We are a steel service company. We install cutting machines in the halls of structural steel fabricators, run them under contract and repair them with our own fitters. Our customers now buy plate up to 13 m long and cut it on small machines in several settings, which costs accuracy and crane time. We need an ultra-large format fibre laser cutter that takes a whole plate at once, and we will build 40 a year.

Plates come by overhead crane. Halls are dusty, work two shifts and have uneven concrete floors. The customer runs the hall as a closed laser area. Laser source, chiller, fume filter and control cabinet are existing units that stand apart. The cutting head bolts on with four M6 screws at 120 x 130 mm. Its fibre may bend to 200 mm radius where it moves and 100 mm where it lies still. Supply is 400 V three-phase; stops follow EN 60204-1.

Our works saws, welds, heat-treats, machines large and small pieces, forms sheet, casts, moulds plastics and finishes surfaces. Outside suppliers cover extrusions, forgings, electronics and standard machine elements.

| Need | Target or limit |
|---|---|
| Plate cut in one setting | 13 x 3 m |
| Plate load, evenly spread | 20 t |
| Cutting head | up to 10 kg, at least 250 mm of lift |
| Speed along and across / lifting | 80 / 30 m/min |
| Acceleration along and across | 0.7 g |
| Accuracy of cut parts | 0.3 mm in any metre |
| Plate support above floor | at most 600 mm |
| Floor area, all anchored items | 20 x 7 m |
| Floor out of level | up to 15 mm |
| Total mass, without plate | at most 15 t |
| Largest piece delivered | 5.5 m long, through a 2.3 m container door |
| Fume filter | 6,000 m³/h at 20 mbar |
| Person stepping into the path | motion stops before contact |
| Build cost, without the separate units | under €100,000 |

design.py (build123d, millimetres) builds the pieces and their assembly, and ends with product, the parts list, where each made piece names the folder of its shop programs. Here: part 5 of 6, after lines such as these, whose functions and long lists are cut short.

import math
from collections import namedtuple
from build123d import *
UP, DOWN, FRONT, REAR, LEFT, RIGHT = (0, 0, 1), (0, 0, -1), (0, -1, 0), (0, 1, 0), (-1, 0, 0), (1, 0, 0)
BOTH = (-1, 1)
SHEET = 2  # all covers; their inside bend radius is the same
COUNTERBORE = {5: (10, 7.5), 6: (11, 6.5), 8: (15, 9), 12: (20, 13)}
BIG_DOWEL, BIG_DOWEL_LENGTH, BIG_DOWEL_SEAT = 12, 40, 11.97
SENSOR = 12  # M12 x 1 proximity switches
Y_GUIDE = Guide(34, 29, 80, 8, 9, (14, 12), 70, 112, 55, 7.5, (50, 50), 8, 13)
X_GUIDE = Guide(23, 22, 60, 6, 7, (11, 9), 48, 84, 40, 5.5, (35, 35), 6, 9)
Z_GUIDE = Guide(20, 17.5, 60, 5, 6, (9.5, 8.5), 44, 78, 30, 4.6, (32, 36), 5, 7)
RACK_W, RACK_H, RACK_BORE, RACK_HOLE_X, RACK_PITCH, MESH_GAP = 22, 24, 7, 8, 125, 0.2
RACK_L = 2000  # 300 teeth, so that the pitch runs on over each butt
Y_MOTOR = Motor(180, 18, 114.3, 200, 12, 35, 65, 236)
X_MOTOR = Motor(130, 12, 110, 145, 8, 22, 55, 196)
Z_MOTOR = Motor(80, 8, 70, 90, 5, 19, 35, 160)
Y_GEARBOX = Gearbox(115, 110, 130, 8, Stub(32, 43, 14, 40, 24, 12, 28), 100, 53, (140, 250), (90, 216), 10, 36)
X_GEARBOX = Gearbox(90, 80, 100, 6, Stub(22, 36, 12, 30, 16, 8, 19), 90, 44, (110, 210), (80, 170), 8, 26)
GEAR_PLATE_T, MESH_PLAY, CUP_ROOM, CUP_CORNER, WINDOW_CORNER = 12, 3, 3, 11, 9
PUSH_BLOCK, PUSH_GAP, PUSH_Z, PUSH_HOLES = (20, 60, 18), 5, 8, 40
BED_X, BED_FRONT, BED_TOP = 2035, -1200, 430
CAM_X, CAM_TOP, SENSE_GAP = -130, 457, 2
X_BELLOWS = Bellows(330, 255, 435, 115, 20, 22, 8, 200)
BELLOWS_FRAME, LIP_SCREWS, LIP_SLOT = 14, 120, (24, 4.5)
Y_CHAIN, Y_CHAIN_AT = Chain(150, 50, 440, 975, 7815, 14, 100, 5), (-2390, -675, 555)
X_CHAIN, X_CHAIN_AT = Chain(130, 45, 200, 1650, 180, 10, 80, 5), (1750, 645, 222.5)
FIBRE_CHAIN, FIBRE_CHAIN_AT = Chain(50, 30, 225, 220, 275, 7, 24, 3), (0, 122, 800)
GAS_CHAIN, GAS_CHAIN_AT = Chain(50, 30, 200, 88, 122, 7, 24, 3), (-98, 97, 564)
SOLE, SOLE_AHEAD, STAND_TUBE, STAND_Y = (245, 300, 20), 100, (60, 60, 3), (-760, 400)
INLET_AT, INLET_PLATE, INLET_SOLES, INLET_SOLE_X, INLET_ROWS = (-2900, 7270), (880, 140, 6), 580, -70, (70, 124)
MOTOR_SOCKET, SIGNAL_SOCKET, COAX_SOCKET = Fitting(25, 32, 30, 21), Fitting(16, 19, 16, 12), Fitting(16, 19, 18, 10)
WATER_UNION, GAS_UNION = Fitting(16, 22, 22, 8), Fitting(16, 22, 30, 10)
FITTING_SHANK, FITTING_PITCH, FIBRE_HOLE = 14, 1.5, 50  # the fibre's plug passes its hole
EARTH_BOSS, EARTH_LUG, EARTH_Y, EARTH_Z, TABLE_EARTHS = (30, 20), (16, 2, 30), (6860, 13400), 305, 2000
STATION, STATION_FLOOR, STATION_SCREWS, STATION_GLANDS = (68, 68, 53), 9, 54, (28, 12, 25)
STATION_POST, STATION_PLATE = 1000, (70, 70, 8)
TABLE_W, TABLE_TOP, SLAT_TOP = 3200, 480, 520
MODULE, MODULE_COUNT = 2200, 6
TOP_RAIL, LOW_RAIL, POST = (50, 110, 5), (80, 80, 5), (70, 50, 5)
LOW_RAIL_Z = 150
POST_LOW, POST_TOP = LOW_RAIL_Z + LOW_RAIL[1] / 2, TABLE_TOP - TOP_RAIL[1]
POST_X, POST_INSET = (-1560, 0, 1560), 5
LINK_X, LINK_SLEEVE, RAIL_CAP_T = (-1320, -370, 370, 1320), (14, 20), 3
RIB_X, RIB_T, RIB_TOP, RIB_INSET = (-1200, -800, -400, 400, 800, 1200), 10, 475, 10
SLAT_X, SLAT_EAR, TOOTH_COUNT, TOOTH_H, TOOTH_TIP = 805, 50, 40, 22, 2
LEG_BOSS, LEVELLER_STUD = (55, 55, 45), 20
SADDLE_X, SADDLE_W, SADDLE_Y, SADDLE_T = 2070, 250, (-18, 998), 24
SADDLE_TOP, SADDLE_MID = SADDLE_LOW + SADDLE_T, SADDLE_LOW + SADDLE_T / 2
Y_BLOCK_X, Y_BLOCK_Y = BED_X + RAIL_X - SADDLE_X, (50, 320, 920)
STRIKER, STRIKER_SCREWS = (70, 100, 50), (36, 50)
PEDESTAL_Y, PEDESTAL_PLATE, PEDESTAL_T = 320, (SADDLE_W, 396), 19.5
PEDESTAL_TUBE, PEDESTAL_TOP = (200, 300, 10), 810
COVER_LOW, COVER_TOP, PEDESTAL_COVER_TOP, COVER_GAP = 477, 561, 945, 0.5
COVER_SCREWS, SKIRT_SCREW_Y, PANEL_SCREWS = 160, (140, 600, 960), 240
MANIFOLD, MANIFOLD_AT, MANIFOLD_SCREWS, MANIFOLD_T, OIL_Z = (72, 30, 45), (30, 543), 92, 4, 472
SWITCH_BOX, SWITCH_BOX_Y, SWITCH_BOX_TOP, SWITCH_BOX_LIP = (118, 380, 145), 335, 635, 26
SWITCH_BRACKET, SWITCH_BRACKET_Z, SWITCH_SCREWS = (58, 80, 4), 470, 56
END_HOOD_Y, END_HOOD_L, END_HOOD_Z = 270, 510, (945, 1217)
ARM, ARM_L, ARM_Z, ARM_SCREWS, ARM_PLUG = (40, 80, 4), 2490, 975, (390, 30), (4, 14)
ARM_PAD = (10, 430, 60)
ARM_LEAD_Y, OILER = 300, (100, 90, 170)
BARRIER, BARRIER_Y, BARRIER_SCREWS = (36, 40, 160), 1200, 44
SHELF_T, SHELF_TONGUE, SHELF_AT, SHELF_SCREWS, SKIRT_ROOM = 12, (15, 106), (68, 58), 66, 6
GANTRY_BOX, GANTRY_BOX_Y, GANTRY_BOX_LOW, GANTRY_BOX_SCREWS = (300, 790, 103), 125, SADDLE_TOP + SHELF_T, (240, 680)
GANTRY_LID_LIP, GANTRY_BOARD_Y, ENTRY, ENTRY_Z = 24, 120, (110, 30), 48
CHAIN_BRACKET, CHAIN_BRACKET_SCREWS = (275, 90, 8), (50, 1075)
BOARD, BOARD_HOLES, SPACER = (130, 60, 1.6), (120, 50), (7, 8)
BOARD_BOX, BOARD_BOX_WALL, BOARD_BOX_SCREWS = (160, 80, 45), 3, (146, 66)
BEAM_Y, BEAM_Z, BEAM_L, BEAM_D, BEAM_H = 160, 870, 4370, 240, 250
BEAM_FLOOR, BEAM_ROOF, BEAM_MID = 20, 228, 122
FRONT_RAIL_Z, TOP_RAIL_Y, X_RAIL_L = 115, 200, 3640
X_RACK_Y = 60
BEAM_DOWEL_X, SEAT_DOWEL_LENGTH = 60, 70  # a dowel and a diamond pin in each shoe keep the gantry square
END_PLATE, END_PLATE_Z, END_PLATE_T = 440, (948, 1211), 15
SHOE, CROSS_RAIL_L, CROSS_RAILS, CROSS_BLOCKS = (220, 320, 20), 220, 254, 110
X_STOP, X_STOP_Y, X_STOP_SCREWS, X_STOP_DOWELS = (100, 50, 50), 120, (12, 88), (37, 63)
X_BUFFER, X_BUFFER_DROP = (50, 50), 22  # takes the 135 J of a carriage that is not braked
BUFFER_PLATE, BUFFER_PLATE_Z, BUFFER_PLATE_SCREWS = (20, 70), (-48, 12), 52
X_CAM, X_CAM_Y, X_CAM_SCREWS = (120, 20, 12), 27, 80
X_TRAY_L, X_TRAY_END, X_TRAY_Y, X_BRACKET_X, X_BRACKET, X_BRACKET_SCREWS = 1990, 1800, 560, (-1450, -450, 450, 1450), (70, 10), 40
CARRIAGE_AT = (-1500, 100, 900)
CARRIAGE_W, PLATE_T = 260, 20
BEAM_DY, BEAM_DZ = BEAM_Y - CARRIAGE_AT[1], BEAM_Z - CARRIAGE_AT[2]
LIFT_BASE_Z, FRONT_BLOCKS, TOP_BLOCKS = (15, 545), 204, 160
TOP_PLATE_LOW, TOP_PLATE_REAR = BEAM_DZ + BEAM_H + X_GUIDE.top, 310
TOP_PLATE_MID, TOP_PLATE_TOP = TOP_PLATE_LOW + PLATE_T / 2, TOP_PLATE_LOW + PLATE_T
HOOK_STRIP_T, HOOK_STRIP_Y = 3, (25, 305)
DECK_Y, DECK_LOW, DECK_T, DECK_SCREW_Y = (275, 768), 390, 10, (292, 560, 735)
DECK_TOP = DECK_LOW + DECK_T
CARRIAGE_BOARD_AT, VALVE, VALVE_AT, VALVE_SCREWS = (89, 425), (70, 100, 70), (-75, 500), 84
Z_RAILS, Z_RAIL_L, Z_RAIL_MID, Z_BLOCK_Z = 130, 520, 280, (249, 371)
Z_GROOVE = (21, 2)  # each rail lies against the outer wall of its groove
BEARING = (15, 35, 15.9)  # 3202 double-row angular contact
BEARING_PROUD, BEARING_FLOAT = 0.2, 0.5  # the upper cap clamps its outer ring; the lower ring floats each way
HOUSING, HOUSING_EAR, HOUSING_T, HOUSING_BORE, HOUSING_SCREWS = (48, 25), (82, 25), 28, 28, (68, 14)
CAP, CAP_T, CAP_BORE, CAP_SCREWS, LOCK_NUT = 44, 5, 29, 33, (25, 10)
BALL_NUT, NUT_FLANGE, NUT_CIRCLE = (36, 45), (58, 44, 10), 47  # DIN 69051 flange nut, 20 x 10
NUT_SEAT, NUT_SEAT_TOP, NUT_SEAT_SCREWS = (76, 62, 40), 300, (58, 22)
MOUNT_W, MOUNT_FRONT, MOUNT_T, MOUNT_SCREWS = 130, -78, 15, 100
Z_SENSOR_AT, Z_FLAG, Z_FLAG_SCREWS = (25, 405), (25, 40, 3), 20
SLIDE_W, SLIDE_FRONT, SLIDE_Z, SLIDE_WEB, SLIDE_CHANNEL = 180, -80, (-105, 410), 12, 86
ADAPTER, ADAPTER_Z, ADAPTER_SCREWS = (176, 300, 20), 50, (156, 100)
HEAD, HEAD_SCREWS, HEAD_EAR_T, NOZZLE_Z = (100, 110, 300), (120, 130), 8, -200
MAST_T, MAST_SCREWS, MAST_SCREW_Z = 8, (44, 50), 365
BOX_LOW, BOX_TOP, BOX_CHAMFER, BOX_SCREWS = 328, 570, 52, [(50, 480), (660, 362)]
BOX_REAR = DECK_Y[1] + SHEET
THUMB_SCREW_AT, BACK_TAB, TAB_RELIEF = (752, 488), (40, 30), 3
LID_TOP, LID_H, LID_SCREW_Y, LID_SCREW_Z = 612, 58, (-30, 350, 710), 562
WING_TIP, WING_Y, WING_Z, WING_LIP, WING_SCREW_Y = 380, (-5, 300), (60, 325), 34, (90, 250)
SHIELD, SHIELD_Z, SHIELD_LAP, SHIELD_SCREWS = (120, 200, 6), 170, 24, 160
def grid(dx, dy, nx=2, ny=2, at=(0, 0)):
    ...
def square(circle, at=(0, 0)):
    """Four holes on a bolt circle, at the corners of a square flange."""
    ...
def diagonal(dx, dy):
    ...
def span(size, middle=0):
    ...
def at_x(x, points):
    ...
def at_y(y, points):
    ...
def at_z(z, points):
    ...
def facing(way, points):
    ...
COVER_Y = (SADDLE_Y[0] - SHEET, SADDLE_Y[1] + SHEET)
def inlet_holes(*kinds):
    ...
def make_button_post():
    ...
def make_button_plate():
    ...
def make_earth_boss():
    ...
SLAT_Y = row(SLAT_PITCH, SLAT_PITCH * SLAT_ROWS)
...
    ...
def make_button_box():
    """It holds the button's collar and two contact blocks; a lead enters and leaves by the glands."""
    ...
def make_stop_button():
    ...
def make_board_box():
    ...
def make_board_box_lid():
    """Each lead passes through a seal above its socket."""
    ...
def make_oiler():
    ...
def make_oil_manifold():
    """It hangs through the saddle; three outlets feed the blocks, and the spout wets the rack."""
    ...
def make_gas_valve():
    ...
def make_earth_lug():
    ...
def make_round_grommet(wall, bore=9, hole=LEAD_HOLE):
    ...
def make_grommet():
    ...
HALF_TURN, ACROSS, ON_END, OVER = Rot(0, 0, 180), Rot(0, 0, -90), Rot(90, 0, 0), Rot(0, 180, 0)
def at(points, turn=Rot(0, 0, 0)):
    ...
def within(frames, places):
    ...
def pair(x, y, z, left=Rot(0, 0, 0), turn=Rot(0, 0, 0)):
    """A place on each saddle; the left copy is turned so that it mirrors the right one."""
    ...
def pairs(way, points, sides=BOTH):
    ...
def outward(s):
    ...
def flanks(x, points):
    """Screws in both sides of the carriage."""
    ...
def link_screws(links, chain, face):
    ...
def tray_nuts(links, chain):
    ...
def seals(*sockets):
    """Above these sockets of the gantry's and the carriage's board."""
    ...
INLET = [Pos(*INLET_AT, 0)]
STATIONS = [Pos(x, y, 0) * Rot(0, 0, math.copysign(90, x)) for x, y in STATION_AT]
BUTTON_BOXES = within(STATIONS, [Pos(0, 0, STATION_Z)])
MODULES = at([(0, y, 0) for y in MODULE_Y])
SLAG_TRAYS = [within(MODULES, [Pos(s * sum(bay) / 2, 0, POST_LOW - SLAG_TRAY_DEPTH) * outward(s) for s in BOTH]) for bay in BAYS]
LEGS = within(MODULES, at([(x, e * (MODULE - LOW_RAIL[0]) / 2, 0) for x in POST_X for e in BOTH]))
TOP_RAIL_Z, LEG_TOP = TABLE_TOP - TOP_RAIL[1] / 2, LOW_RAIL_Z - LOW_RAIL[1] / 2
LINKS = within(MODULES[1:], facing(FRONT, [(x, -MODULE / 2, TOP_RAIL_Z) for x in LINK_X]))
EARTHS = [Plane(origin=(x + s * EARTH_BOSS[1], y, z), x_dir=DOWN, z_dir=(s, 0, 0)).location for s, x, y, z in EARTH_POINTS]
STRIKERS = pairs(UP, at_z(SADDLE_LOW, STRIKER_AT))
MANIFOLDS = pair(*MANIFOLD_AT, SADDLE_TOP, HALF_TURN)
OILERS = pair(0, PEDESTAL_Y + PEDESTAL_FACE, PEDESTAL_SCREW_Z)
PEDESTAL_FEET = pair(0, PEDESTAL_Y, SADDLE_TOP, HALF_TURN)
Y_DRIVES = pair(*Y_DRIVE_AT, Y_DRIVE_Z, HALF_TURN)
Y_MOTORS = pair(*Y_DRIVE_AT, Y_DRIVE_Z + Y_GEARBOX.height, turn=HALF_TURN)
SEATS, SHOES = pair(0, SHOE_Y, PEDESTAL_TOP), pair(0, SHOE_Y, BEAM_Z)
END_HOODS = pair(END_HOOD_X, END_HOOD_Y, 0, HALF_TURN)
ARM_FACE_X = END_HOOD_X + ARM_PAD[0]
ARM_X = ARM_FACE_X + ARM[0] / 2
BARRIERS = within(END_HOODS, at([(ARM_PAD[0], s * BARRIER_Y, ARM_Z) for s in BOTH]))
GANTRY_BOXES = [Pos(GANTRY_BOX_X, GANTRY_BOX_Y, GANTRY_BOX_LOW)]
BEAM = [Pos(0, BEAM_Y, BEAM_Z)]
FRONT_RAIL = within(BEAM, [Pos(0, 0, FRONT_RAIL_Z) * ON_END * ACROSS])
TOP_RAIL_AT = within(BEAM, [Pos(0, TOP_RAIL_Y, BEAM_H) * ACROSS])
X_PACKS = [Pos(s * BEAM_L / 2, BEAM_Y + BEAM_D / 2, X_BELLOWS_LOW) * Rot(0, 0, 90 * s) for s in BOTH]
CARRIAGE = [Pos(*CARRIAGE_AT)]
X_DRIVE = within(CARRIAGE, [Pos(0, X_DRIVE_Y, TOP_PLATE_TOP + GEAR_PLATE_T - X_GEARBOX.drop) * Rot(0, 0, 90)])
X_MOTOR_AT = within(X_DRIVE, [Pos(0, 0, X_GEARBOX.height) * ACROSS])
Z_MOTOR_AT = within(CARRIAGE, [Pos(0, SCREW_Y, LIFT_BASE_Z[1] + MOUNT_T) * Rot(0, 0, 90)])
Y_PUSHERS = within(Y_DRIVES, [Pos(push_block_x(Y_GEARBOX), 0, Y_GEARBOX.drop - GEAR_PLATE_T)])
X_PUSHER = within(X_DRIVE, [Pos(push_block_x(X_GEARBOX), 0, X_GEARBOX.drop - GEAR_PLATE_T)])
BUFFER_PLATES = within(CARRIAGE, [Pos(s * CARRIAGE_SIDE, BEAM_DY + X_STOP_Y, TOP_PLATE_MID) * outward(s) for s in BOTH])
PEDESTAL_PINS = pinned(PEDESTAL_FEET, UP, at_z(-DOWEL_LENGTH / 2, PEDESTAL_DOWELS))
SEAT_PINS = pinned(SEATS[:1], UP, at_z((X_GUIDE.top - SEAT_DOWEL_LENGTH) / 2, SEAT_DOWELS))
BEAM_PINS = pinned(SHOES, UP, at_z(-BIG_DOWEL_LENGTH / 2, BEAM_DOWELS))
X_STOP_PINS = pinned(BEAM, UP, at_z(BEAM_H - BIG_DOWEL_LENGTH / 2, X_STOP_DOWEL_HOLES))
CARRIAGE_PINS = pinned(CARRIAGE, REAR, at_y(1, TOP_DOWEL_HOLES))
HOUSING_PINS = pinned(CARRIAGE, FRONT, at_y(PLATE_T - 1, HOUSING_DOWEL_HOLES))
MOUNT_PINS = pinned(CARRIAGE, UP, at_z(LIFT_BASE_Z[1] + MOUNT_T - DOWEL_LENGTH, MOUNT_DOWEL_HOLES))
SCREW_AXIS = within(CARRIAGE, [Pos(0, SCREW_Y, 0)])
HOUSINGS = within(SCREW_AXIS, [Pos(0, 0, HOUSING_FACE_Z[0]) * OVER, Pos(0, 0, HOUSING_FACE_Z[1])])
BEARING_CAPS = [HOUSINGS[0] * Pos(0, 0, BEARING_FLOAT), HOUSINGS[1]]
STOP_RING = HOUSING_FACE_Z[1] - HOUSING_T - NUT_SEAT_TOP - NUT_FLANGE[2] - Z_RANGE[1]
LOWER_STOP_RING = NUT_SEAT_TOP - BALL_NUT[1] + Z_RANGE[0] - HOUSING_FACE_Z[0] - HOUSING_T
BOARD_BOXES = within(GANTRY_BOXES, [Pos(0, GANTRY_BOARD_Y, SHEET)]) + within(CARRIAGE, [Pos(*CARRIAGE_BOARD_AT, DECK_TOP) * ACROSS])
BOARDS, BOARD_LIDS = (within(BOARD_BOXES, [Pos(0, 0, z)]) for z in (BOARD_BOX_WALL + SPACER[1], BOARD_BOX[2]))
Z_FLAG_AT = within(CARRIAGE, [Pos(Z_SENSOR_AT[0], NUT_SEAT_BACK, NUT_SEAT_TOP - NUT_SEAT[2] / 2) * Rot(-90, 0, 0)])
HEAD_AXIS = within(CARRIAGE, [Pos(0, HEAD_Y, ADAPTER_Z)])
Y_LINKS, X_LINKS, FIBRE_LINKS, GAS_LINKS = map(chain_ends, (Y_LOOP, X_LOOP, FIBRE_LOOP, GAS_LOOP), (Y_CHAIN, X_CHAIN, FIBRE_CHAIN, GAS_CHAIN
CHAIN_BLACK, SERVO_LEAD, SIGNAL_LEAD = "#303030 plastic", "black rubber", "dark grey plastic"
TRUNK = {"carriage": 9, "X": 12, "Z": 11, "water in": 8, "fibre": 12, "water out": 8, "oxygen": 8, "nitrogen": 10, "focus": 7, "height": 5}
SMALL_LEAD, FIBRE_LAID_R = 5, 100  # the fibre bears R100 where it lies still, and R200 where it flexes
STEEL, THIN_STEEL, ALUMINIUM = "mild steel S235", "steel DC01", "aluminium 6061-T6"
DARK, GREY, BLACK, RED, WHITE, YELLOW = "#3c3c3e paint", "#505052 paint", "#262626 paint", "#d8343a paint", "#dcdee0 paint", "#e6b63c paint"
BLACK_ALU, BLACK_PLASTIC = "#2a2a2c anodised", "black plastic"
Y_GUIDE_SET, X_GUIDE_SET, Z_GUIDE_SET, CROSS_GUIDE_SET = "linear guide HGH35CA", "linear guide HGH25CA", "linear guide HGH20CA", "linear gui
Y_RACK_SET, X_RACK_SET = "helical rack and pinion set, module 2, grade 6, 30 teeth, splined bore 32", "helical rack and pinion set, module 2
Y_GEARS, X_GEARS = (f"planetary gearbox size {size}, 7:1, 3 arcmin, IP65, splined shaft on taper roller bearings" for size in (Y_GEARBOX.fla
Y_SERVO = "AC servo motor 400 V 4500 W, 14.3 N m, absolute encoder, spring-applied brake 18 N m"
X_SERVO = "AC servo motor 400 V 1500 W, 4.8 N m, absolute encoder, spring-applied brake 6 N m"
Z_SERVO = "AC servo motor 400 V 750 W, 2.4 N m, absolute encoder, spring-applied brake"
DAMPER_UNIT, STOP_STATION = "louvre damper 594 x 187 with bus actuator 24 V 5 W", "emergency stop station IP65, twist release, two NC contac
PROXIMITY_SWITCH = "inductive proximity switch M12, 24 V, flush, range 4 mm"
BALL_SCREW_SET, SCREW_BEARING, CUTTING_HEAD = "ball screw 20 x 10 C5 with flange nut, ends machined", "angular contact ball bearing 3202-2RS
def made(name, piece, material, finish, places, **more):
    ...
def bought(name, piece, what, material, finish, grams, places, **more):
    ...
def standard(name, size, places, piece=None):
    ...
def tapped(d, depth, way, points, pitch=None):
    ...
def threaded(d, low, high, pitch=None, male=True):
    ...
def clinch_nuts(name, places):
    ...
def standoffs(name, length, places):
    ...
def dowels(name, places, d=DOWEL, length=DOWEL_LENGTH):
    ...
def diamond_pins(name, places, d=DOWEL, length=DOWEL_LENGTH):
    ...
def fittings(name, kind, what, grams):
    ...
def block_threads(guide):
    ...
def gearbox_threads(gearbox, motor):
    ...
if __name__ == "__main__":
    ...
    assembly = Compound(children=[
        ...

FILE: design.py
        *fittings("Motor socket", MOTOR_SOCKET, "hybrid servo bulkhead socket M23, 630 V 30 A, with M25 shank", 110),  # Motor socket
        *fittings("Signal socket", SIGNAL_SOCKET, "circular bulkhead socket, 12 poles, 60 V 5 A, with M16 shank", 35),  # Signal socket
        *fittings("Coax socket", COAX_SOCKET, "insulated TNC bulkhead socket with M16 shank", 40),  # Coax socket
        *fittings("Water union", WATER_UNION, "bulkhead hose union 8 mm, 10 bar, with M16 shank", 55),  # Water union
        *fittings("Gas union", GAS_UNION, "bulkhead compression union, 40 bar, degreased for oxygen, with M16 shank", 65),  # Gas union
        *bought("Fibre grommet", make_round_grommet(INLET_PLATE[2], TRUNK["fibre"], FIBRE_HOLE), "split cable grommet 12 x 50 x 6", "rubber", "black rubber", 22, within(INLET, facing(LEFT, [(0, y, z) for _, y, z in inlet_holes(None)]))),  # Fibre grommet
        *made("Button post", make_button_post(), STEEL, DARK, within(STATIONS, [Pos(0, 0, SOLE[2] + STATION_POST / 2) * ON_END])),  # Button post
        *made("Button plate", make_button_plate(), STEEL, DARK, within(STATIONS, [Pos(0, 0, SOLE[2] + STATION_POST)])),  # Button plate
        *bought("Button box", make_button_box(), STOP_STATION, "PC", "yellow plastic", 150, BUTTON_BOXES),  # Button box
        *bought("Stop button", make_stop_button(), STOP_STATION, "PA6", "red plastic", 40, within(BUTTON_BOXES, [Pos(0, 0, STATION[2])])),  # Stop button
        *standard("Button box screw", "ISO4762 M4x16", within(BUTTON_BOXES, at(at_z(STATION_FLOOR, diagonal(STATION_SCREWS, STATION_SCREWS))))),  # Button box screw
        *bought("Y chain end", make_chain_end(Y_CHAIN, flush=True), "pivoting end link of long-travel gliding energy chain 150 x 50, R440, with strain-relief comb", "PA6", CHAIN_BLACK, 240, Y_LINKS),  # Y chain end
        *standard("Y chain tray screw", "ISO10642 M5x60", link_screws(Y_LINKS[:1], Y_CHAIN, 1)),  # Y chain tray screw
        *standard("Y tray nut", "ISO4032 M5", tray_nuts(Y_LINKS, Y_CHAIN), make_nut(5, 8, 4.7)),  # Y tray nut
        *made("Low cross rail", make_low_cross_rail(), STEEL, DARK, within(MODULES, at([(0, s * (MODULE - LOW_RAIL[0]) / 2, LOW_RAIL_Z) for s in BOTH], ACROSS))),  # Low cross rail
        *made("Low long rail", make_low_long_rail(), STEEL, DARK, within(MODULES, at([(s * (TABLE_W - LOW_RAIL[0]) / 2, 0, LOW_RAIL_Z) for s in (-1, 0, 1)]))),  # Low long rail
        *made("Top cross rail", make_top_cross_rail(), STEEL, DARK, within(MODULES, at([(0, s * (MODULE - TOP_RAIL[0]) / 2, TOP_RAIL_Z) for s in BOTH], ACROSS))),  # Top cross rail
        *made("Top long rail", make_top_long_rail(), STEEL, DARK, within(MODULES, at([(s * (TABLE_W - TOP_RAIL[0]) / 2, 0, TOP_RAIL_Z) for s in (-1, 0, 1)]))),  # Top long rail
        *made("Link sleeve", make_link_sleeve(), STEEL, DARK, within(MODULES, facing(REAR, [(x, y, TOP_RAIL_Z) for y in span(MODULE - TOP_RAIL[0]) for x in LINK_X]))),  # Link sleeve
        *made("Top rail cap", make_top_rail_cap(), STEEL, DARK, within(MODULES, at(at_z(TOP_RAIL_Z, grid(TABLE_W - RAIL_CAP_T, MODULE - TOP_RAIL[0]))))),  # Top rail cap
        *made("Low rail cap", make_low_rail_cap(), STEEL, DARK, within(MODULES, at(at_z(LOW_RAIL_Z, grid(TABLE_W - RAIL_CAP_T, MODULE - LOW_RAIL[0]))))),  # Low rail cap
        *made("Table post", make_table_post(), STEEL, DARK, within(MODULES, at([(x, s * ((MODULE - POST[1]) / 2 - POST_INSET), (POST_LOW + POST_TOP) / 2) for x in POST_X for s in BOTH], ON_END))),  # Table post
        *made("Comb rib", make_comb_rib(), STEEL, BLACK, within(MODULES, at([(x, 0, 0) for x in RIB_X]))),  # Comb rib
        *made("Port sheet", make_port_sheet(), THIN_STEEL, DARK, within(MODULES, [Pos(-(TABLE_W + SHEET) / 2, 0, 0)])),  # Port sheet
        *made("Side sheet", make_side_sheet(), THIN_STEEL, DARK, within(MODULES, [Pos((TABLE_W + SHEET) / 2, 0, 0)])),  # Side sheet
        *made("Zone wall", make_zone_wall(), THIN_STEEL, BLACK, within(MODULES, [Pos(0, MODULE / 2 - POST_INSET + SHEET, (POST_LOW + POST_TOP) / 2) * ON_END]) + within(MODULES[:1], [Pos(0, POST_INSET - MODULE / 2, (POST_LOW + POST_TOP) / 2) * ON_END])),  # Zone wall
        *made("Leg boss", make_leg_boss(), STEEL, DARK, within(LEGS + at([(x, LOW_RAIL[0] / 2, 0) for x in RIB_X]), [Pos(0, 0, LEG_TOP)])),  # Leg boss
        *standard("Foot nut", "ISO4032 M20", within(LEGS, [Pos(0, 0, LEG_TOP - LEG_BOSS[2] - 18)]), make_nut(20, 30, 18)),  # Foot nut
        *bought("Levelling foot", make_levelling_foot(), "levelling foot M20, pad 60, 30 kN", "steel", "zinc steel", 700, LEGS, threads=threaded(LEVELLER_STUD, 32, 102)),  # Levelling foot
        *standard("Link bolt", "ISO4017 M12x120", within(LINKS, [Pos(0, 0, TOP_RAIL[0])])),  # Link bolt
        *standard("Link nut", "ISO4032 M12", within(LINKS, [Pos(0, 0, -TOP_RAIL[0] - 10.8)]), make_nut(12, 18, 10.8)),  # Link nut
        *made("Earth boss", make_earth_boss(), STEEL, DARK, EARTHS),  # Earth boss
        *bought("Earth lug", make_earth_lug(), "tubular cable lug 16 mm2, M8", "copper", "zinc steel", 10, EARTHS[1:]),  # Earth lug
        *standard("Earth screw", "ISO4017 M8x16", within(EARTHS[1:], [Pos(0, 0, EARTH_LUG[1])])),  # Earth screw
        *made("Middle slag tray", make_middle_slag_tray(), STEEL, BLACK, SLAG_TRAYS[0]),  # Middle slag tray
        *made("Slag tray", make_slag_tray(), STEEL, BLACK, SLAG_TRAYS[1] + SLAG_TRAYS[2]),  # Slag tray
        *made("Side slag tray", make_side_slag_tray(), STEEL, BLACK, SLAG_TRAYS[3]),  # Side slag tray
        *made("Cross burn bar", make_cross_burn_bar(), STEEL, "blackened steel", within(MODULES[1:], at([(s * TABLE_W / 4, -MODULE / 2, TABLE_TOP) for s in BOTH], ACROSS))),  # Cross burn bar
        *made("Long burn bar", make_long_burn_bar(), STEEL, "blackened steel", within(MODULES, [Pos(0, 0, TABLE_TOP)])),  # Long burn bar
        *made("Slat", make_slat(), STEEL, "blackened steel", within(MODULES, [Pos(s * SLAT_X, y, SLAT_LOW) * outward(s) for y in SLAT_Y for s in BOTH])),  # Slat
        *bought("Y block", make_guide_block(Y_GUIDE), Y_GUIDE_SET, "hardened steel", "steel", 1450, pairs(UP, [(Y_BLOCK_X, y, BED_TOP) for y in Y_BLOCK_Y]), threads=block_threads(Y_GUIDE)),  # Y block
        *made("Saddle plate", make_saddle_plate(), STEEL, DARK, pair(0, 0, SADDLE_MID, OVER)),  # Saddle plate
        *made("Striker", make_striker(), STEEL, "blackened steel", STRIKERS),  # Striker
        *standard("Striker screw", "ISO4762 M12x55", within(STRIKERS, facing(DOWN, at_z(COUNTERBORE[12][1] - STRIKER[2], grid(*STRIKER_SCREWS))))),  # Striker screw
        *standard("Y block screw", "ISO4762 M8x35", pairs(UP, at_z(SADDLE_TOP, Y_BLOCK_HOLES))),  # Y block screw
        *made("Pedestal foot", make_pedestal_foot(), STEEL, DARK, PEDESTAL_FEET),  # Pedestal foot
        *made("Pedestal tube", make_pedestal_tube(), STEEL, DARK, pair(0, PEDESTAL_Y, (SADDLE_TOP + PEDESTAL_TOP) / 2, turn=ON_END)),  # Pedestal tube
        *made("Pedestal head", make_pedestal_head(), STEEL, DARK, pair(0, PEDESTAL_Y, PEDESTAL_TOP)),  # Pedestal head
        *dowels("Pedestal dowel", PEDESTAL_PINS.round),  # Pedestal dowel
        *diamond_pins("Pedestal diamond pin", PEDESTAL_PINS.diamond),  # Pedestal diamond pin
        *standard("Pedestal screw", "ISO4762 M12x40", within(PEDESTAL_FEET, at(at_z(PEDESTAL_T, PEDESTAL_HOLES)))),  # Pedestal screw

        *made("Y gearbox plate", make_y_gearbox_plate(), ALUMINIUM, "aluminium", Y_DRIVES),  # Y gearbox plate
        *standard("Y plate washer", "ISO7089 M10", within(Y_DRIVES, at(at_z(Y_GEARBOX.drop, grid(*Y_GEARBOX.slots)))), make_ring(10.5, 20, 2)),  # Y plate washer
        *standard("Y plate screw", "ISO4762 M10x35", within(Y_DRIVES, at(at_z(Y_GEARBOX.drop + 2, grid(*Y_GEARBOX.slots))))),  # Y plate screw
        *bought("Y gearbox", make_gearbox_housing(Y_GEARBOX, Y_MOTOR), Y_GEARS, "steel", BLACK, 6500, Y_DRIVES, threads=gearbox_threads(Y_GEARBOX, Y_MOTOR)),  # Y gearbox
        *standard("Y gearbox screw", "ISO4762 M8x25", within(Y_DRIVES, facing(DOWN, at_z(-GEAR_PLATE_T, square(Y_GEARBOX.circle))))),  # Y gearbox screw
        *bought("Y motor", make_motor_stator(Y_MOTOR), Y_SERVO, "aluminium", DARK, 19000, Y_MOTORS),  # Y motor
        *standard("Y motor screw", "ISO4762 M12x35", within(Y_MOTORS, at(at_z(Y_MOTOR.flange_t, square(Y_MOTOR.circle))))),  # Y motor screw
        *bought("Oil manifold", make_oil_manifold(), "oil metering manifold, four outlets", "aluminium", "aluminium", 280, MANIFOLDS),  # Oil manifold
        *standard("Manifold screw", "ISO4762 M5x12", within(MANIFOLDS, at(at_z(MANIFOLD_T, grid(MANIFOLD_SCREWS, 0, 2, 1))))),  # Manifold screw
        *made("Front saddle cap", make_front_saddle_cap(), THIN_STEEL, GREY, pair(0, 0, 0)),  # Front saddle cap
        *standard("Front cap screw", "ISO7380 M5x12", pairs(FRONT, at_y(COVER_Y[0], CAP_HOLES))),  # Front cap screw
        *made("Rear saddle cap", make_rear_saddle_cap(), THIN_STEEL, GREY, pair(0, 0, 0)),  # Rear saddle cap
        *standoffs("Cap standoff", COVER_TOP - SHEET - SADDLE_TOP, pairs(UP, at_z(SADDLE_TOP, CAP_POST_HOLES))),  # Cap standoff
        *standard("Cap top screw", "ISO7380 M5x10", pairs(UP, at_z(COVER_TOP, CAP_POST_HOLES))),  # Cap top screw
        *standard("Rear cap screw", "ISO7380 M5x12", pairs(REAR, at_y(COVER_Y[1], CAP_HOLES))),  # Rear cap screw
        *clinch_nuts("Cap nut", [p for e, y in zip(BOTH, SADDLE_Y) for p in pairs((0, -e, 0), at_y(y, LIP_HOLES))]),  # Cap nut
        *standard("Lip screw", "ISO7380 M4x10", [p for e, y in zip(BOTH, COVER_Y) for p in pairs((0, e, 0), at_y(y, LIP_HOLES))]),  # Lip screw
        *made("Left skirt", make_left_skirt(), THIN_STEEL, GREY, pair(SADDLE_SIDE + SHEET / 2, 0, 0)[:1]),  # Left skirt
        *made("Right skirt", make_right_skirt(), THIN_STEEL, GREY, pair(SADDLE_SIDE + SHEET / 2, 0, 0)[1:]),  # Right skirt
        *standard("Outer skirt screw", "ISO7380 M5x12", pairs(RIGHT, at_x(SADDLE_SIDE + SHEET, SKIRT_HOLES))),  # Outer skirt screw
        *made("Inner skirt", make_inner_skirt(), THIN_STEEL, GREY, pair(-SADDLE_SIDE - SHEET / 2, 0, 0)),  # Inner skirt
        *standard("Inner skirt screw", "ISO7380 M5x12", pairs(LEFT, at_x(-SADDLE_SIDE - SHEET, SKIRT_HOLES))),  # Inner skirt screw
        *made("Switch bracket", make_switch_bracket(), THIN_STEEL, DARK, pair(-SADDLE_SIDE - SHEET, SWITCH_BOX_Y, 0, HALF_TURN), threads=tapped(SENSOR, SWITCH_BRACKET[2], DOWN, [(-SWITCH_REACH, 0, SWITCH_BRACKET_Z)], 1)),  # Switch bracket
        *standard("Switch bracket screw", "ISO7380 M5x16", pairs(LEFT, at_x(-SADDLE_SIDE - SHEET - SWITCH_BRACKET[2], SWITCH_HOLES))),  # Switch bracket screw
        *bought("Y limit switch", make_proximity_switch(), PROXIMITY_SWITCH, "brass", "chrome", 30, at([(s * (BED_X + CAM_X), SWITCH_BOX_Y, CAM_TOP + SENSE_GAP) for s in BOTH]), threads=threaded(SENSOR, 0, SENSOR_L - 8, 1)),  # Y limit switch
        *standard("Y switch nut", "ISO4035 M12x1", at([(s * (BED_X + CAM_X), SWITCH_BOX_Y, SWITCH_BRACKET_Z + SWITCH_BRACKET[2]) for s in BOTH]), make_nut(12, 18, 6)),  # Y switch nut
        *made("Pedestal cover", make_pedestal_cover(), THIN_STEEL, GREY, pair(0, PEDESTAL_Y, 0, HALF_TURN)),  # Pedestal cover
        *standard("Pedestal cover screw", "ISO7380 M5x12", pairs(FRONT, at_y(PEDESTAL_Y - PEDESTAL_FACE, grid(COVER_SCREWS, 0, 2, 1, (0, PEDESTAL_SCREW_Z))))),  # Pedestal cover screw
        *made("Pedestal panel", make_pedestal_panel(), THIN_STEEL, GREY, pair(-SADDLE_SIDE - SHEET / 2, 0, 0)),  # Pedestal panel
        *clinch_nuts("Panel nut", pairs(RIGHT, [(-SADDLE_SIDE, SWITCH_BOX_Y + y, SWITCH_BOX_TOP + z) for y, z in SWITCH_BOX_HOLES])),  # Panel nut
        *standard("Panel screw", "ISO7380 M5x12", pairs(LEFT, at_x(-SADDLE_SIDE - SHEET, grid(PANEL_SCREWS, 0, 2, 1, (PEDESTAL_Y, PEDESTAL_SCREW_Z))))),  # Panel screw
        *made("Switch box", make_switch_box(), THIN_STEEL, DARK, pair(-SADDLE_SIDE - SHEET, SWITCH_BOX_Y, SWITCH_BOX_TOP, HALF_TURN)),  # Switch box
        *standard("Switch box screw", "ISO7380 M4x8", pairs(LEFT, [(-SADDLE_SIDE - 2 * SHEET, SWITCH_BOX_Y + y, SWITCH_BOX_TOP + z) for y, z in SWITCH_BOX_HOLES])),  # Switch box screw
        *made("Seat bar", make_seat_bar(), STEEL, "blackened steel", within(SEATS[:1], [Pos(0, s * CROSS_RAILS / 2, 0) * outward(s) for s in BOTH])),  # Seat bar
        *dowels("Seat dowel", SEAT_PINS.round, BIG_DOWEL, SEAT_DOWEL_LENGTH),  # Seat dowel
        *diamond_pins("Seat diamond pin", SEAT_PINS.diamond, BIG_DOWEL, SEAT_DOWEL_LENGTH),  # Seat diamond pin
        *bought("Cross rail", make_rail(X_GUIDE, CROSS_RAIL_L), CROSS_GUIDE_SET, "hardened steel", "steel", 700, within(SEATS[1:], at([(0, s * CROSS_RAILS / 2, 0) for s in BOTH], ACROSS))),  # Cross rail
        *bought("Cross block", make_guide_block(X_GUIDE), CROSS_GUIDE_SET, "hardened steel", "steel", 510, within(SEATS[1:], at(at_z(0, CROSS_BLOCK_AT), ACROSS)), threads=block_threads(X_GUIDE)),  # Cross block
        *standard("Cross rail screw", "ISO4762 M6x25", within(SEATS, at(at_z(X_GUIDE.height - X_GUIDE.sink[1], CROSS_RAIL_HOLES)))),  # Cross rail screw
        *made("Beam shoe", make_beam_shoe(), ALUMINIUM, "aluminium", SHOES),  # Beam shoe
        *standard("Shoe screw", "ISO4762 M6x20", within(SHOES, at(at_z(-COUNTERBORE[6][1], SHOE_HOLES)))),  # Shoe screw
        *dowels("Beam dowel", BEAM_PINS.round, BIG_DOWEL, BIG_DOWEL_LENGTH),  # Beam dowel
        *diamond_pins("Beam diamond pin", BEAM_PINS.diamond, BIG_DOWEL, BIG_DOWEL_LENGTH),  # Beam diamond pin
        *made("Beam", make_beam(), ALUMINIUM, "aluminium", BEAM),  # Beam
        *standard("Beam bolt", "ISO4762 M10x35", within(BEAM, at(at_z(BEAM_FLOOR, BEAM_BOLT_HOLES)))),  # Beam bolt
        *bought("X rail", make_rail(X_GUIDE, X_RAIL_L), X_GUIDE_SET, "hardened steel", "steel", 11700, FRONT_RAIL + TOP_RAIL_AT),  # X rail
        *standard("Front rail screw", "ISO4762 M6x25", within(FRONT_RAIL, at([(0, y, X_GUIDE.height - X_GUIDE.sink[1]) for y in X_RAIL_HOLES]))),  # Front rail screw
        *standard("Top rail screw", "ISO4762 M6x25", within(TOP_RAIL_AT, at([(0, y, X_GUIDE.height - X_GUIDE.sink[1]) for y in X_RAIL_HOLES]))),  # Top rail screw
        *bought("X rack", make_rack(), X_RACK_SET, "hardened steel", "steel", 8200, within(BEAM, at([(s * RACK_L / 2, X_RACK_Y, BEAM_H) for s in BOTH], Rot(0, 0, 90)))),  # X rack
        *standard("X rack screw", "ISO4762 M6x30", within(BEAM, at(at_z(BEAM_H + RACK_H - COUNTERBORE[6][1], X_RACK_HOLES)))),  # X rack screw
        *made("X stop", make_x_stop(), ALUMINIUM, "aluminium", within(BEAM, [Pos(s * X_STOP_X, X_STOP_Y, BEAM_H) * outward(s) for s in BOTH])),  # X stop
        *dowels("X stop dowel", X_STOP_PINS.round, BIG_DOWEL, BIG_DOWEL_LENGTH),  # X stop dowel
        *diamond_pins("X stop diamond pin", X_STOP_PINS.diamond, BIG_DOWEL, BIG_DOWEL_LENGTH),  # X stop diamond pin
        *standard("X stop screw", "ISO4762 M10x70", within(BEAM, at(at_z(BEAM_H + X_STOP[2], X_STOP_HOLES)))),  # X stop screw
        *made("X cam", make_x_cam(), STEEL, "zinc steel", within(BEAM, at([(s * X_CAM_X, X_CAM_Y, BEAM_H) for s in BOTH]))),  # X cam
        *standard("X cam screw", "ISO10642 M5x20", within(BEAM, at(at_z(BEAM_H + X_CAM[2], X_CAM_HOLES)))),  # X cam screw
        *made("Tray bracket", make_tray_bracket(), STEEL, DARK, within(BEAM, at([(x, BEAM_D, 0) for x in X_BRACKET_X]))),  # Tray bracket
        *standard("Tray bracket screw", "ISO4762 M6x20", within(BEAM, facing(REAR, at_y(BEAM_D + X_BRACKET[1], X_BRACKET_HOLES)))),  # Tray bracket screw
        *made("Left beam tray", make_left_beam_tray(), THIN_STEEL, DARK, within(BEAM, [Pos(X_TRAY_X[0], X_TRAY_Y, X_TRAY_FLOOR - SHEET) * ACROSS])),  # Left beam tray
        *made("Right beam tray", make_right_beam_tray(), THIN_STEEL, DARK, within(BEAM, [Pos(X_TRAY_X[1], X_TRAY_Y, X_TRAY_FLOOR - SHEET) * ACROSS])),  # Right beam tray
        *bought("Oiler", make_oiler(), "automatic oiler 0.5 l, 24 V 10 W", "PA6", "grey plastic", 1500, OILERS),  # Oiler
        *standard("Oiler screw", "ISO4762 M5x16", within(OILERS, facing(REAR, at_y(5, grid(COVER_SCREWS, 0, 2, 1))))),  # Oiler screw
        *made("Left end plate", make_left_end_plate(), ALUMINIUM, BLACK_ALU, [Pos(-BEAM_L / 2, END_HOOD_Y, 0)]),  # Left end plate
        *made("Right end plate", make_right_end_plate(), ALUMINIUM, BLACK_ALU, [Pos(BEAM_L / 2, END_HOOD_Y, 0)]),  # Right end plate
        *standard("End plate screw", "ISO10642 M8x30", pairs(RIGHT, [(END_HOOD_X - SHEET, END_HOOD_Y + y, z) for y, z in END_PLATE_HOLES])),  # End plate screw
        *bought("X bellows", make_x_bellows(), "flame-resistant way bellows 330 x 255, 115 pleats, with aluminium end frames and loop strip", "PVC", "#2c2c2c plastic", 5000, X_PACKS, threads=tapped(6, BELLOWS_FRAME, FRONT, bellows_screws(X_BELLOWS))),  # X bellows
        *standard("X bellows screw", "ISO10642 M6x25", pairs(RIGHT, [(END_HOOD_X - SHEET, END_HOOD_Y + y, z) for y, z in X_BELLOWS_HOLES])),  # X bellows screw
        *made("Left end hood", make_left_end_hood(), THIN_STEEL, GREY, END_HOODS[:1]),  # Left end hood
        *made("Right end hood", make_right_end_hood(), THIN_STEEL, GREY, END_HOODS[1:]),  # Right end hood
        *standard("End hood screw", "ISO7380 M6x16", within(END_HOODS, facing(RIGHT, at_x(0, END_HOOD_HOLES)))),  # End hood screw
        *made("Barrier arm", make_barrier_arm(), STEEL, YELLOW, pair(ARM_X, END_HOOD_Y, ARM_Z, OVER)),  # Barrier arm
        *made("Arm pad", make_arm_pad(), STEEL, YELLOW, pair(END_HOOD_X + ARM_PAD[0] / 2, END_HOOD_Y, ARM_Z)),  # Arm pad
        *bought("Arm grommet", make_round_grommet(ARM[2]), "round cable grommet 9 x 14 x 4", "rubber", "black rubber", 1, pairs(LEFT, [(ARM_FACE_X + ARM[2] / 2, END_HOOD_Y + ARM_LEAD_Y, ARM_Z)])),  # Arm grommet
        *standard("Arm screw", "ISO4762 M6x25", within(END_HOODS, facing(LEFT, at_x(-SHEET - END_PLATE_T, grid(*ARM_SCREWS, at=(0, ARM_Z)))))),  # Arm screw
        *bought("Light barrier", make_light_barrier(), "safety light barrier, three beams, 24 V 3 W", "aluminium", WHITE, 300, BARRIERS),  # Light barrier
        *standard("Barrier screw", "ISO4762 M4x35", within(BARRIERS, facing(LEFT, at_x(6 - BARRIER[0], grid(0, BARRIER_SCREWS, 1, 2))))),  # Barrier screw
        *bought("Arm plug", make_arm_plug(), "ribbed tube plug 80 x 40", "LDPE", "#e6b63c plastic", 15, [p for e in BOTH for p in pair(ARM_X, END_HOOD_Y + e * ARM_L / 2, ARM_Z, turn=outward(e))]),  # Arm plug
        *made("Box shelf", make_box_shelf(), ALUMINIUM, BLACK_ALU, within(GANTRY_BOXES, [Pos(0, 0, -SHELF_T)])),  # Box shelf
        *standard("Shelf screw", "ISO4762 M8x30", pairs(UP, at_z(GANTRY_BOX_LOW, SHELF_HOLES), [-1])),  # Shelf screw
        *made("Gantry box", make_gantry_box(), THIN_STEEL, DARK, GANTRY_BOXES),  # Gantry box
        *clinch_nuts("Gantry box nut", within(GANTRY_BOXES, [p for e in BOTH for p in facing((0, -e, 0), at_y(e * (GANTRY_BOX[1] / 2 - SHEET), GANTRY_LID_HOLES))])),  # Gantry box nut
        *standard("Gantry box screw", "ISO4762 M6x12", within(GANTRY_BOXES, at(at_z(SHEET, grid(*GANTRY_BOX_SCREWS))))),  # Gantry box screw
        *bought("Grommet", make_grommet(), "oblong cable grommet 110 x 30", "rubber", "black rubber", 10, within(GANTRY_BOXES, [Pos(0, (GANTRY_BOX[1] - SHEET) / 2, ENTRY_Z)])),  # Grommet
        *made("Gantry box lid", make_gantry_box_lid(), THIN_STEEL, DARK, GANTRY_BOXES),  # Gantry box lid
        *standard("Gantry lid screw", "ISO7380 M4x8", within(GANTRY_BOXES, [p for e in BOTH for p in facing((0, e, 0), at_y(e * (GANTRY_BOX[1] / 2 + SHEET), GANTRY_LID_HOLES))])),  # Gantry lid screw
        *made("Chain bracket", make_chain_bracket(), STEEL, DARK, pair(END_HOOD_X, END_HOOD_Y, 0)[:1]),  # Chain bracket
        *standard("Chain bracket screw", "ISO4762 M6x20", within(END_HOODS[:1], facing(RIGHT, at_x(CHAIN_BRACKET[2], CHAIN_BRACKET_HOLES)))),  # Chain bracket screw
        *standard("Y chain bracket screw", "ISO4762 M5x55", link_screws(Y_LINKS[1:], Y_CHAIN, -1)),  # Y chain bracket screw
        *bought("X chain end", make_chain_end(X_CHAIN), "end link of energy chain 130 x 45, R200, with strain-relief comb", "PA6", CHAIN_BLACK, 170, X_LINKS),  # X chain end
        *standard("X chain tray screw", "ISO4762 M5x55", link_screws(X_LINKS[:1], X_CHAIN, 1)),  # X chain tray screw
        *standard("X tray nut", "ISO4032 M5", tray_nuts(X_LINKS, X_CHAIN), make_nut(5, 8, 4.7)),  # X tray nut
        *made("Push block", make_push_block(), STEEL, "blackened steel", Y_PUSHERS + X_PUSHER),  # Push block
        *standard("Push block screw", "ISO4762 M8x35", within(Y_PUSHERS + X_PUSHER, at(at_z(PUSH_BLOCK[2], grid(0, PUSH_HOLES, 1, 2))))),  # Push block screw
        *standard("Push screw", "ISO4026 M8x25", within(Y_PUSHERS + X_PUSHER, facing(RIGHT, [(PUSH_BLOCK[0] / 2, 0, PUSH_Z)]))),  # Push screw
        *bought("Board box", make_board_box(), "polycarbonate junction box 160 x 80 x 45, IP65", "PC", "light grey plastic", 130, BOARD_BOXES, threads=tapped(4, 12, UP, at_z(BOARD_BOX[2] - BOARD_BOX_WALL, grid(*BOARD_BOX_SCREWS)))),  # Board box
        *bought("Board box lid", make_board_box_lid(), "clear junction box lid 160 x 80, with foamed-in seal and six knockouts", "PC", "clear", 42, BOARD_LIDS),  # Board box lid
        *standard("Board lid screw", "ISO7380 M4x12", within(BOARD_LIDS, at(at_z(0, grid(*BOARD_BOX_SCREWS))))),  # Board lid screw
        *bought("Trunk grommet", make_round_grommet(BOARD_BOX_WALL), "round cable grommet 9 x 14 x 3", "rubber", "black rubber", 1, seals(["J1"], ["J1"])),  # Trunk grommet
        *bought("Lead grommet", make_round_grommet(BOARD_BOX_WALL, SMALL_LEAD), "round cable grommet 5 x 14 x 3", "rubber", "black rubber", 1.3, seals(["J4", "J5", "J6", "J7"], ["J2", "J6", "J7"])),  # Lead grommet
        *bought("Blind grommet", make_round_grommet(BOARD_BOX_WALL, 0), "blind grommet 14 x 3", "rubber", "black rubber", 1.5, seals(["J2"], ["J4", "J5"])),  # Blind grommet
        *made("Junction board", make_junction_board(), "FR4", "green", BOARDS),  # Junction board
        *bought("Board spacer", make_ring(3.2, *SPACER), "nylon spacer 3.2 x 7 x 8", "PA6", "white plastic", 0.3, within(BOARDS, at(at_z(-SPACER[1], grid(*BOARD_HOLES))))),  # Board spacer
        *standard("Board screw", "ISO4762 M3x20", within(BOARDS, at(at_z(BOARD[2], grid(*BOARD_HOLES))))),  # Board screw
        *bought("X block", make_guide_block(X_GUIDE), X_GUIDE_SET, "hardened steel", "steel", 510, [rail * Pos(0, CARRIAGE_AT[0] + x, 0) for rail, blocks in zip(FRONT_RAIL + TOP_RAIL_AT, (FRONT_BLOCK_AT, TOP_BLOCK_AT)) for x, _ in blocks], threads=block_threads(X_GUIDE)),  # X block
        *made("Lift base", make_lift_base(), ALUMINIUM, BLACK_ALU, CARRIAGE, threads=tapped(SENSOR, PLATE_T, FRONT, at_y(0, [Z_SENSOR_AT]), 1)),  # Lift base
        *standard("Front block screw", "ISO4762 M6x20", within(CARRIAGE, facing(FRONT, at_y(COUNTERBORE[6][1], FRONT_BLOCK_HOLES)))),  # Front block screw
        *made("Top plate", make_top_plate(), ALUMINIUM, BLACK_ALU, within(CARRIAGE, [Pos(0, 0, TOP_PLATE_TOP)]), threads=tapped(SENSOR, PLATE_T, UP, at_z(0, [X_SENSOR_AT]), 1)),  # Top plate
        *standard("Top block screw", "ISO4762 M6x20", within(CARRIAGE, at(at_z(TOP_PLATE_TOP - COUNTERBORE[6][1], TOP_BLOCK_HOLES)))),  # Top block screw
        *standard("Top plate screw", "ISO4762 M8x25", within(CARRIAGE, facing(FRONT, at_y(COUNTERBORE[8][1], TOP_PLATE_HOLES)))),  # Top plate screw
        *dowels("Carriage dowel", CARRIAGE_PINS.round),  # Carriage dowel
        *diamond_pins("Carriage diamond pin", CARRIAGE_PINS.diamond),  # Carriage diamond pin
        *made("Cheek", make_cheek(), ALUMINIUM, BLACK_ALU, within(CARRIAGE, at([(s * CHEEK_X, 0, 0) for s in BOTH]))),  # Cheek
        *standard("Cheek front screw", "ISO4762 M6x30", within(CARRIAGE, facing(FRONT, at_y(0, CHEEK_FRONT_HOLES)))),  # Cheek front screw
        *standard("Cheek foot screw", "ISO4762 M6x30", within(CARRIAGE, facing(DOWN, at_z(TOP_PLATE_LOW, CHEEK_FOOT_HOLES)))),  # Cheek foot screw
        *made("X gearbox plate", make_x_gearbox_plate(), ALUMINIUM, "aluminium", X_DRIVE),  # X gearbox plate
        *standard("X plate washer", "ISO7089 M8", within(X_DRIVE, at(at_z(X_GEARBOX.drop, grid(*X_GEARBOX.slots)))), make_ring(8.4, 16, 1.6)),  # X plate washer
        *standard("X plate screw", "ISO4762 M8x30", within(X_DRIVE, at(at_z(X_GEARBOX.drop + 1.6, grid(*X_GEARBOX.slots))))),  # X plate screw
        *bought("X gearbox", make_gearbox_housing(X_GEARBOX, X_MOTOR), X_GEARS, "steel", BLACK, 3200, X_DRIVE, threads=gearbox_threads(X_GEARBOX, X_MOTOR)),  # X gearbox
        *standard("X gearbox screw", "ISO4762 M6x25", within(X_DRIVE, facing(DOWN, at_z(-GEAR_PLATE_T, square(X_GEARBOX.circle))))),  # X gearbox screw
        *bought("X motor", make_motor_stator(X_MOTOR), X_SERVO, "aluminium", BLACK, 6700, X_MOTOR_AT),  # X motor
        *standard("X motor screw", "ISO4762 M8x30", within(X_MOTOR_AT, at(at_z(X_MOTOR.flange_t, square(X_MOTOR.circle))))),  # X motor screw
        *bought("X limit switch", make_proximity_switch(), PROXIMITY_SWITCH, "brass", "chrome", 30, within(CARRIAGE, [Pos(*X_SENSOR_AT, BEAM_DZ + BEAM_H + X_CAM[2] + SENSE_GAP)]), threads=threaded(SENSOR, 0, SENSOR_L - 8, 1)),  # X limit switch
        *standard("X switch nut", "ISO4035 M12x1", within(CARRIAGE, [Pos(*X_SENSOR_AT, TOP_PLATE_TOP)]), make_nut(12, 18, 6)),  # X switch nut
        *bought("Z home switch", make_proximity_switch(), PROXIMITY_SWITCH, "brass", "chrome", 30, within(CARRIAGE, facing(REAR, at_y(Z_SENSOR_Y, [Z_SENSOR_AT]))), threads=threaded(SENSOR, 0, SENSOR_L - 8, 1)),  # Z home switch
        *standard("Z switch nut", "ISO4035 M12x1", within(CARRIAGE, facing(REAR, at_y(PLATE_T, [Z_SENSOR_AT]))), make_nut(12, 18, 6)),  # Z switch nut
        *made("Buffer plate", make_buffer_plate(), STEEL, "blackened steel", BUFFER_PLATES),  # Buffer plate
        *standard("Buffer plate screw", "ISO4762 M8x35", within(BUFFER_PLATES, facing(RIGHT, at_x(BUFFER_PLATE[0], BUFFER_PLATE_HOLES)))),  # Buffer plate screw
        *bought("X buffer", make_buffer(X_BUFFER, 10, 16), "cellular polyurethane buffer 50 x 50 with M10 stud", "rubber", "black rubber", 85, within(BUFFER_PLATES, facing(RIGHT, [(BUFFER_PLATE[0], 0, -X_BUFFER_DROP)])), threads=threaded(10, -16, 0)),  # X buffer
        *bought("Hook strip", make_hook_strip(), "self-adhesive hook tape 22 wide", "PA6", BLACK_PLASTIC, 8, within(CARRIAGE, at([(x, 0, X_BELLOWS_LOW + X_BELLOWS.height - CARRIAGE_AT[2]) for x in span(CARRIAGE_W + HOOK_STRIP_T)]))),  # Hook strip
        *bought("Z rail", make_rail(Z_GUIDE, Z_RAIL_L), Z_GUIDE_SET, "hardened steel", "steel", 1150, within(CARRIAGE, at([(s * Z_RAILS / 2, Z_GROOVE[1], Z_RAIL_MID) for s in BOTH], ON_END))),  # Z rail
        *standard("Z rail screw", "ISO4762 M5x20", within(CARRIAGE, facing(FRONT, at_y(Z_GROOVE[1] + Z_GUIDE.sink[1] - Z_GUIDE.height, Z_RAIL_HOLES)))),  # Z rail screw
        *made("Bearing housing", make_bearing_housing(), ALUMINIUM, BLACK_ALU, within(HOUSINGS[1:], [Pos(0, 0, -BEARING_PROUD)])),  # Bearing housing
        *made("Floating housing", make_floating_housing(), ALUMINIUM, BLACK_ALU, BEARING_CAPS[:1]),  # Floating housing
        *dowels("Housing dowel", HOUSING_PINS.round),  # Housing dowel
        *diamond_pins("Housing diamond pin", HOUSING_PINS.diamond),  # Housing diamond pin

        *standard("Housing screw", "ISO4762 M6x35", within(CARRIAGE, facing(FRONT, at_y(-HOUSING_EAR[1], HOUSING_HOLES)))),  # Housing screw
        *bought("Bearing outer ring", make_bearing_outer(), SCREW_BEARING, "bearing steel", "steel", 40, within(HOUSINGS, [Pos(0, 0, -BEARING[2])])),  # Bearing outer ring
        *made("Bearing cap", make_bearing_cap(), STEEL, "blackened steel", BEARING_CAPS),  # Bearing cap
        *standard("Bearing cap screw", "ISO4762 M4x12", within(BEARING_CAPS, at(at_z(CAP_T, grid(CAP_SCREWS, CAP_SCREWS))))),  # Bearing cap screw
        *bought("Stop ring", make_ring(22, 36, STOP_RING), f"rubber stop ring 22 x 36 x {STOP_RING}", "rubber", "black rubber", 13, within(HOUSINGS[1:], [Pos(0, 0, -HOUSING_T - STOP_RING)])),  # Stop ring
        *bought("Lower stop ring", make_ring(22, 36, LOWER_STOP_RING), f"rubber stop ring 22 x 36 x {LOWER_STOP_RING}", "rubber", "black rubber", 23, within(HOUSINGS[:1], [Pos(0, 0, -HOUSING_T - LOWER_STOP_RING)])),  # Lower stop ring
        *made("Motor mount", make_motor_mount(), ALUMINIUM, BLACK_ALU, within(CARRIAGE, [Pos(0, 0, LIFT_BASE_Z[1] + MOUNT_T)])),  # Motor mount
        *dowels("Mount dowel", MOUNT_PINS.round),  # Mount dowel
        *diamond_pins("Mount diamond pin", MOUNT_PINS.diamond),  # Mount diamond pin
        *standard("Mount screw", "ISO4762 M8x30", within(CARRIAGE, at(at_z(LIFT_BASE_Z[1] + MOUNT_T, MOUNT_HOLES)))),  # Mount screw
        *bought("Z motor", make_motor_stator(Z_MOTOR), Z_SERVO, "aluminium", "#161616 paint", 2600, Z_MOTOR_AT),  # Z motor
        *standard("Z motor screw", "ISO4762 M5x20", within(Z_MOTOR_AT, at(at_z(Z_MOTOR.flange_t, square(Z_MOTOR.circle))))),  # Z motor screw
        *made("Deck", make_deck(), ALUMINIUM, BLACK_ALU, within(CARRIAGE, [Pos(0, 0, DECK_TOP)])),  # Deck
        *standard("Deck screw", "ISO4762 M5x20", within(CARRIAGE, at(at_z(DECK_TOP, DECK_HOLES)))),  # Deck screw
        *made("Chain anchor", make_chain_anchor(), ALUMINIUM, BLACK_ALU, within(CARRIAGE, [Pos(0, 0, DECK_TOP)])),  # Chain anchor
        *standard("Chain anchor screw", "ISO4762 M6x20", within(CARRIAGE, facing(DOWN, at_z(DECK_LOW, ANCHOR_BAR_HOLES)))),  # Chain anchor screw
        *bought("Gas valve", make_gas_valve(), "cutting gas valve block, proportional oxygen and 25 bar nitrogen, 24 V 12 W", "aluminium", "aluminium", 900, within(CARRIAGE, [Pos(*VALVE_AT, DECK_TOP)])),  # Gas valve
        *standard("Gas valve screw", "ISO4762 M5x16", within(CARRIAGE, at(at_z(DECK_TOP + 6, VALVE_HOLES)))),  # Gas valve screw
        *standard("X chain deck screw", "ISO4762 M5x55", link_screws(X_LINKS[1:], X_CHAIN, 1)),  # X chain deck screw
        *bought("Lift chain end", make_chain_end(FIBRE_CHAIN), "end link of energy chain 50 x 30, with strain-relief comb", "PA6", CHAIN_BLACK, 30, FIBRE_LINKS + GAS_LINKS),  # Lift chain end
        *standard("Fibre chain screw", "ISO4762 M3x40", link_screws(FIBRE_LINKS[:1], FIBRE_CHAIN, -1)),  # Fibre chain screw
        *standard("Gas chain screw", "ISO4762 M3x40", link_screws(GAS_LINKS[:1], GAS_CHAIN, 1)),  # Gas chain screw
        *made("Lift guard", make_lift_guard(), THIN_STEEL, DARK, within(CARRIAGE, at([(s * (CARRIAGE_SIDE + SHEET / 2), 0, 0) for s in BOTH]))),  # Lift guard
        *standard("Guard screw", "ISO7380 M4x10", flanks(CARRIAGE_SIDE + SHEET, GUARD_HOLES)),  # Guard screw
        *made("Left box side", make_left_box_side(), THIN_STEEL, WHITE, within(CARRIAGE, [Pos(-CARRIAGE_SIDE - SHEET / 2, 0, 0)])),  # Left box side
        *made("Right box side", make_right_box_side(), THIN_STEEL, WHITE, within(CARRIAGE, [Pos(CARRIAGE_SIDE + SHEET / 2, 0, 0)])),  # Right box side
        *clinch_nuts("Lid nut", flanks(-CARRIAGE_SIDE, LID_HOLES)),  # Lid nut
        *standard("Box side screw", "ISO7380 M5x12", flanks(CARRIAGE_SIDE + SHEET, BOX_SCREWS)),  # Box side screw
        *made("Box back", make_box_back(), THIN_STEEL, WHITE, CARRIAGE),  # Box back
        *clinch_nuts("Back nut", flanks(SHEET - CARRIAGE_SIDE, [THUMB_SCREW_AT])),  # Back nut
        *bought("Thumb screw", make_thumb_screw(), "wing screw M4 x 8 with plastic grip", "PA6", BLACK_PLASTIC, 4, flanks(CARRIAGE_SIDE + SHEET, [THUMB_SCREW_AT]), threads=threaded(4, -8, 0)),  # Thumb screw
        *standoffs("Belly standoff", DECK_LOW - BOX_LOW - SHEET, within(CARRIAGE, facing(DOWN, at_z(DECK_LOW, BELLY_HOLES)))),  # Belly standoff
        *standard("Belly screw", "ISO7380 M5x10", within(CARRIAGE, facing(DOWN, at_z(BOX_LOW, BELLY_HOLES)))),  # Belly screw
        *standard("Box back screw", "ISO7380 M4x10", within(CARRIAGE, facing(REAR, at_y(BOX_REAR, BACK_HOLES)))),  # Box back screw
        *made("Red lid", make_red_lid(), THIN_STEEL, RED, within(CARRIAGE, [Pos(0, 0, LID_TOP)])),  # Red lid
        *standard("Lid screw", "ISO7380 M4x8", flanks(CARRIAGE_SIDE + 2 * SHEET, LID_HOLES)),  # Lid screw
        *made("Left wing", make_left_wing(), THIN_STEEL, GREY, CARRIAGE),  # Left wing
        *made("Right wing", make_right_wing(), THIN_STEEL, GREY, CARRIAGE),  # Right wing
        *made("Spark shield", make_spark_shield(), ALUMINIUM, "#141414 anodised", within(CARRIAGE, [Pos(s * WING_TIP, WING_Y[0] + SHEET + SHIELD[2] / 2, SHIELD_Z) * outward(s) for s in BOTH])),  # Spark shield
        *standard("Shield screw", "ISO7380 M4x8", within(CARRIAGE, facing(FRONT, [(s * x, WING_Y[0], z) for s in BOTH for x, z in SHIELD_HOLES]))),  # Shield screw
        *standard("Wing foot screw", "ISO7380 M4x12", flanks(CARRIAGE_SIDE + 2 * SHEET, WING_FOOT_HOLES)),  # Wing foot screw
        *standard("Wing screw", "ISO7380 M5x12", flanks(CARRIAGE_SIDE + 2 * SHEET, WING_HOLES)),  # Wing screw
        *bought("Z block", make_guide_block(Z_GUIDE), Z_GUIDE_SET, "hardened steel", "steel", 300, within(CARRIAGE, at(at_y(Z_GROOVE[1], Z_BLOCK_AT), ON_END)), threads=block_threads(Z_GUIDE)),  # Z block
        *made("Slide", make_slide(), ALUMINIUM, BLACK_ALU, CARRIAGE),  # Slide
        *standard("Z block screw", "ISO4762 M5x50", within(CARRIAGE, facing(FRONT, at_y(SLIDE_FRONT + COUNTERBORE[5][1], Z_BLOCK_HOLES)))),  # Z block screw
        *made("Nut seat", make_nut_seat(), ALUMINIUM, BLACK_ALU, within(SCREW_AXIS, [Pos(0, 0, NUT_SEAT_TOP)])),  # Nut seat
        *standard("Nut seat screw", "ISO4762 M6x25", within(CARRIAGE, facing(FRONT, at_y(SLIDE_FRONT, NUT_SEAT_HOLES)))),  # Nut seat screw
        *made("Z flag", make_z_flag(), STEEL, "zinc steel", Z_FLAG_AT),  # Z flag
        *standard("Z flag screw", "ISO10642 M3x10", within(Z_FLAG_AT, at(at_z(Z_FLAG[2], Z_FLAG_HOLES)))),  # Z flag screw
        *bought("Ball nut", make_ball_nut(), BALL_SCREW_SET, "hardened steel", "steel", 380, within(SCREW_AXIS, [Pos(0, 0, NUT_SEAT_TOP)])),  # Ball nut
        *standard("Ball nut screw", "ISO4762 M6x20", within(SCREW_AXIS, at(at_z(NUT_SEAT_TOP + NUT_FLANGE[2], BALL_NUT_HOLES)))),  # Ball nut screw
        *made("Head adapter", make_head_adapter(), ALUMINIUM, BLACK_ALU, within(CARRIAGE, [Pos(0, SLIDE_FRONT, 0)])),  # Head adapter
        *standard("Adapter screw", "ISO4762 M8x35", within(CARRIAGE, facing(FRONT, at_y(SLIDE_FRONT - ADAPTER[2], ADAPTER_HOLES)))),  # Adapter screw
        *bought("Cutting head", make_head_body(), CUTTING_HEAD, "aluminium", WHITE, 7500, HEAD_AXIS),  # Cutting head
        *bought("Ceramic ring", make_ceramic_ring(), CUTTING_HEAD, "ceramic", "white", 25, within(HEAD_AXIS, [Pos(0, 0, NOZZLE_TIP + 18)])),  # Ceramic ring
        *bought("Nozzle", make_nozzle(), CUTTING_HEAD, "copper", "copper", 40, within(HEAD_AXIS, [Pos(0, 0, NOZZLE_TIP)])),  # Nozzle
        *standard("Head screw", "ISO4762 M6x20", within(CARRIAGE, facing(FRONT, at_y(SLIDE_FRONT - ADAPTER[2] - HEAD_EAR_T, HEAD_HOLES)))),  # Head screw
        *made("Chain mast", make_chain_mast(), ALUMINIUM, BLACK_ALU, within(CARRIAGE, [Pos(0, SLIDE_FRONT, 0)])),  # Chain mast
        *standard("Mast screw", "ISO4762 M5x16", within(CARRIAGE, facing(FRONT, at_y(SLIDE_FRONT - MAST_T, MAST_HOLES)))),  # Mast screw
        *standard("Mast chain screw", "ISO4762 M3x35", link_screws(FIBRE_LINKS[1:], FIBRE_CHAIN, 1) + link_screws(GAS_LINKS[1:], GAS_CHAIN, 1)),  # Mast chain screw
        *made("Red cover", make_red_cover(), THIN_STEEL, RED, CARRIAGE),  # Red cover
        *standard("Red cover screw", "ISO7380 M4x10", flanks(SLIDE_W / 2 + SHEET, RED_HOLES)),  # Red cover screw
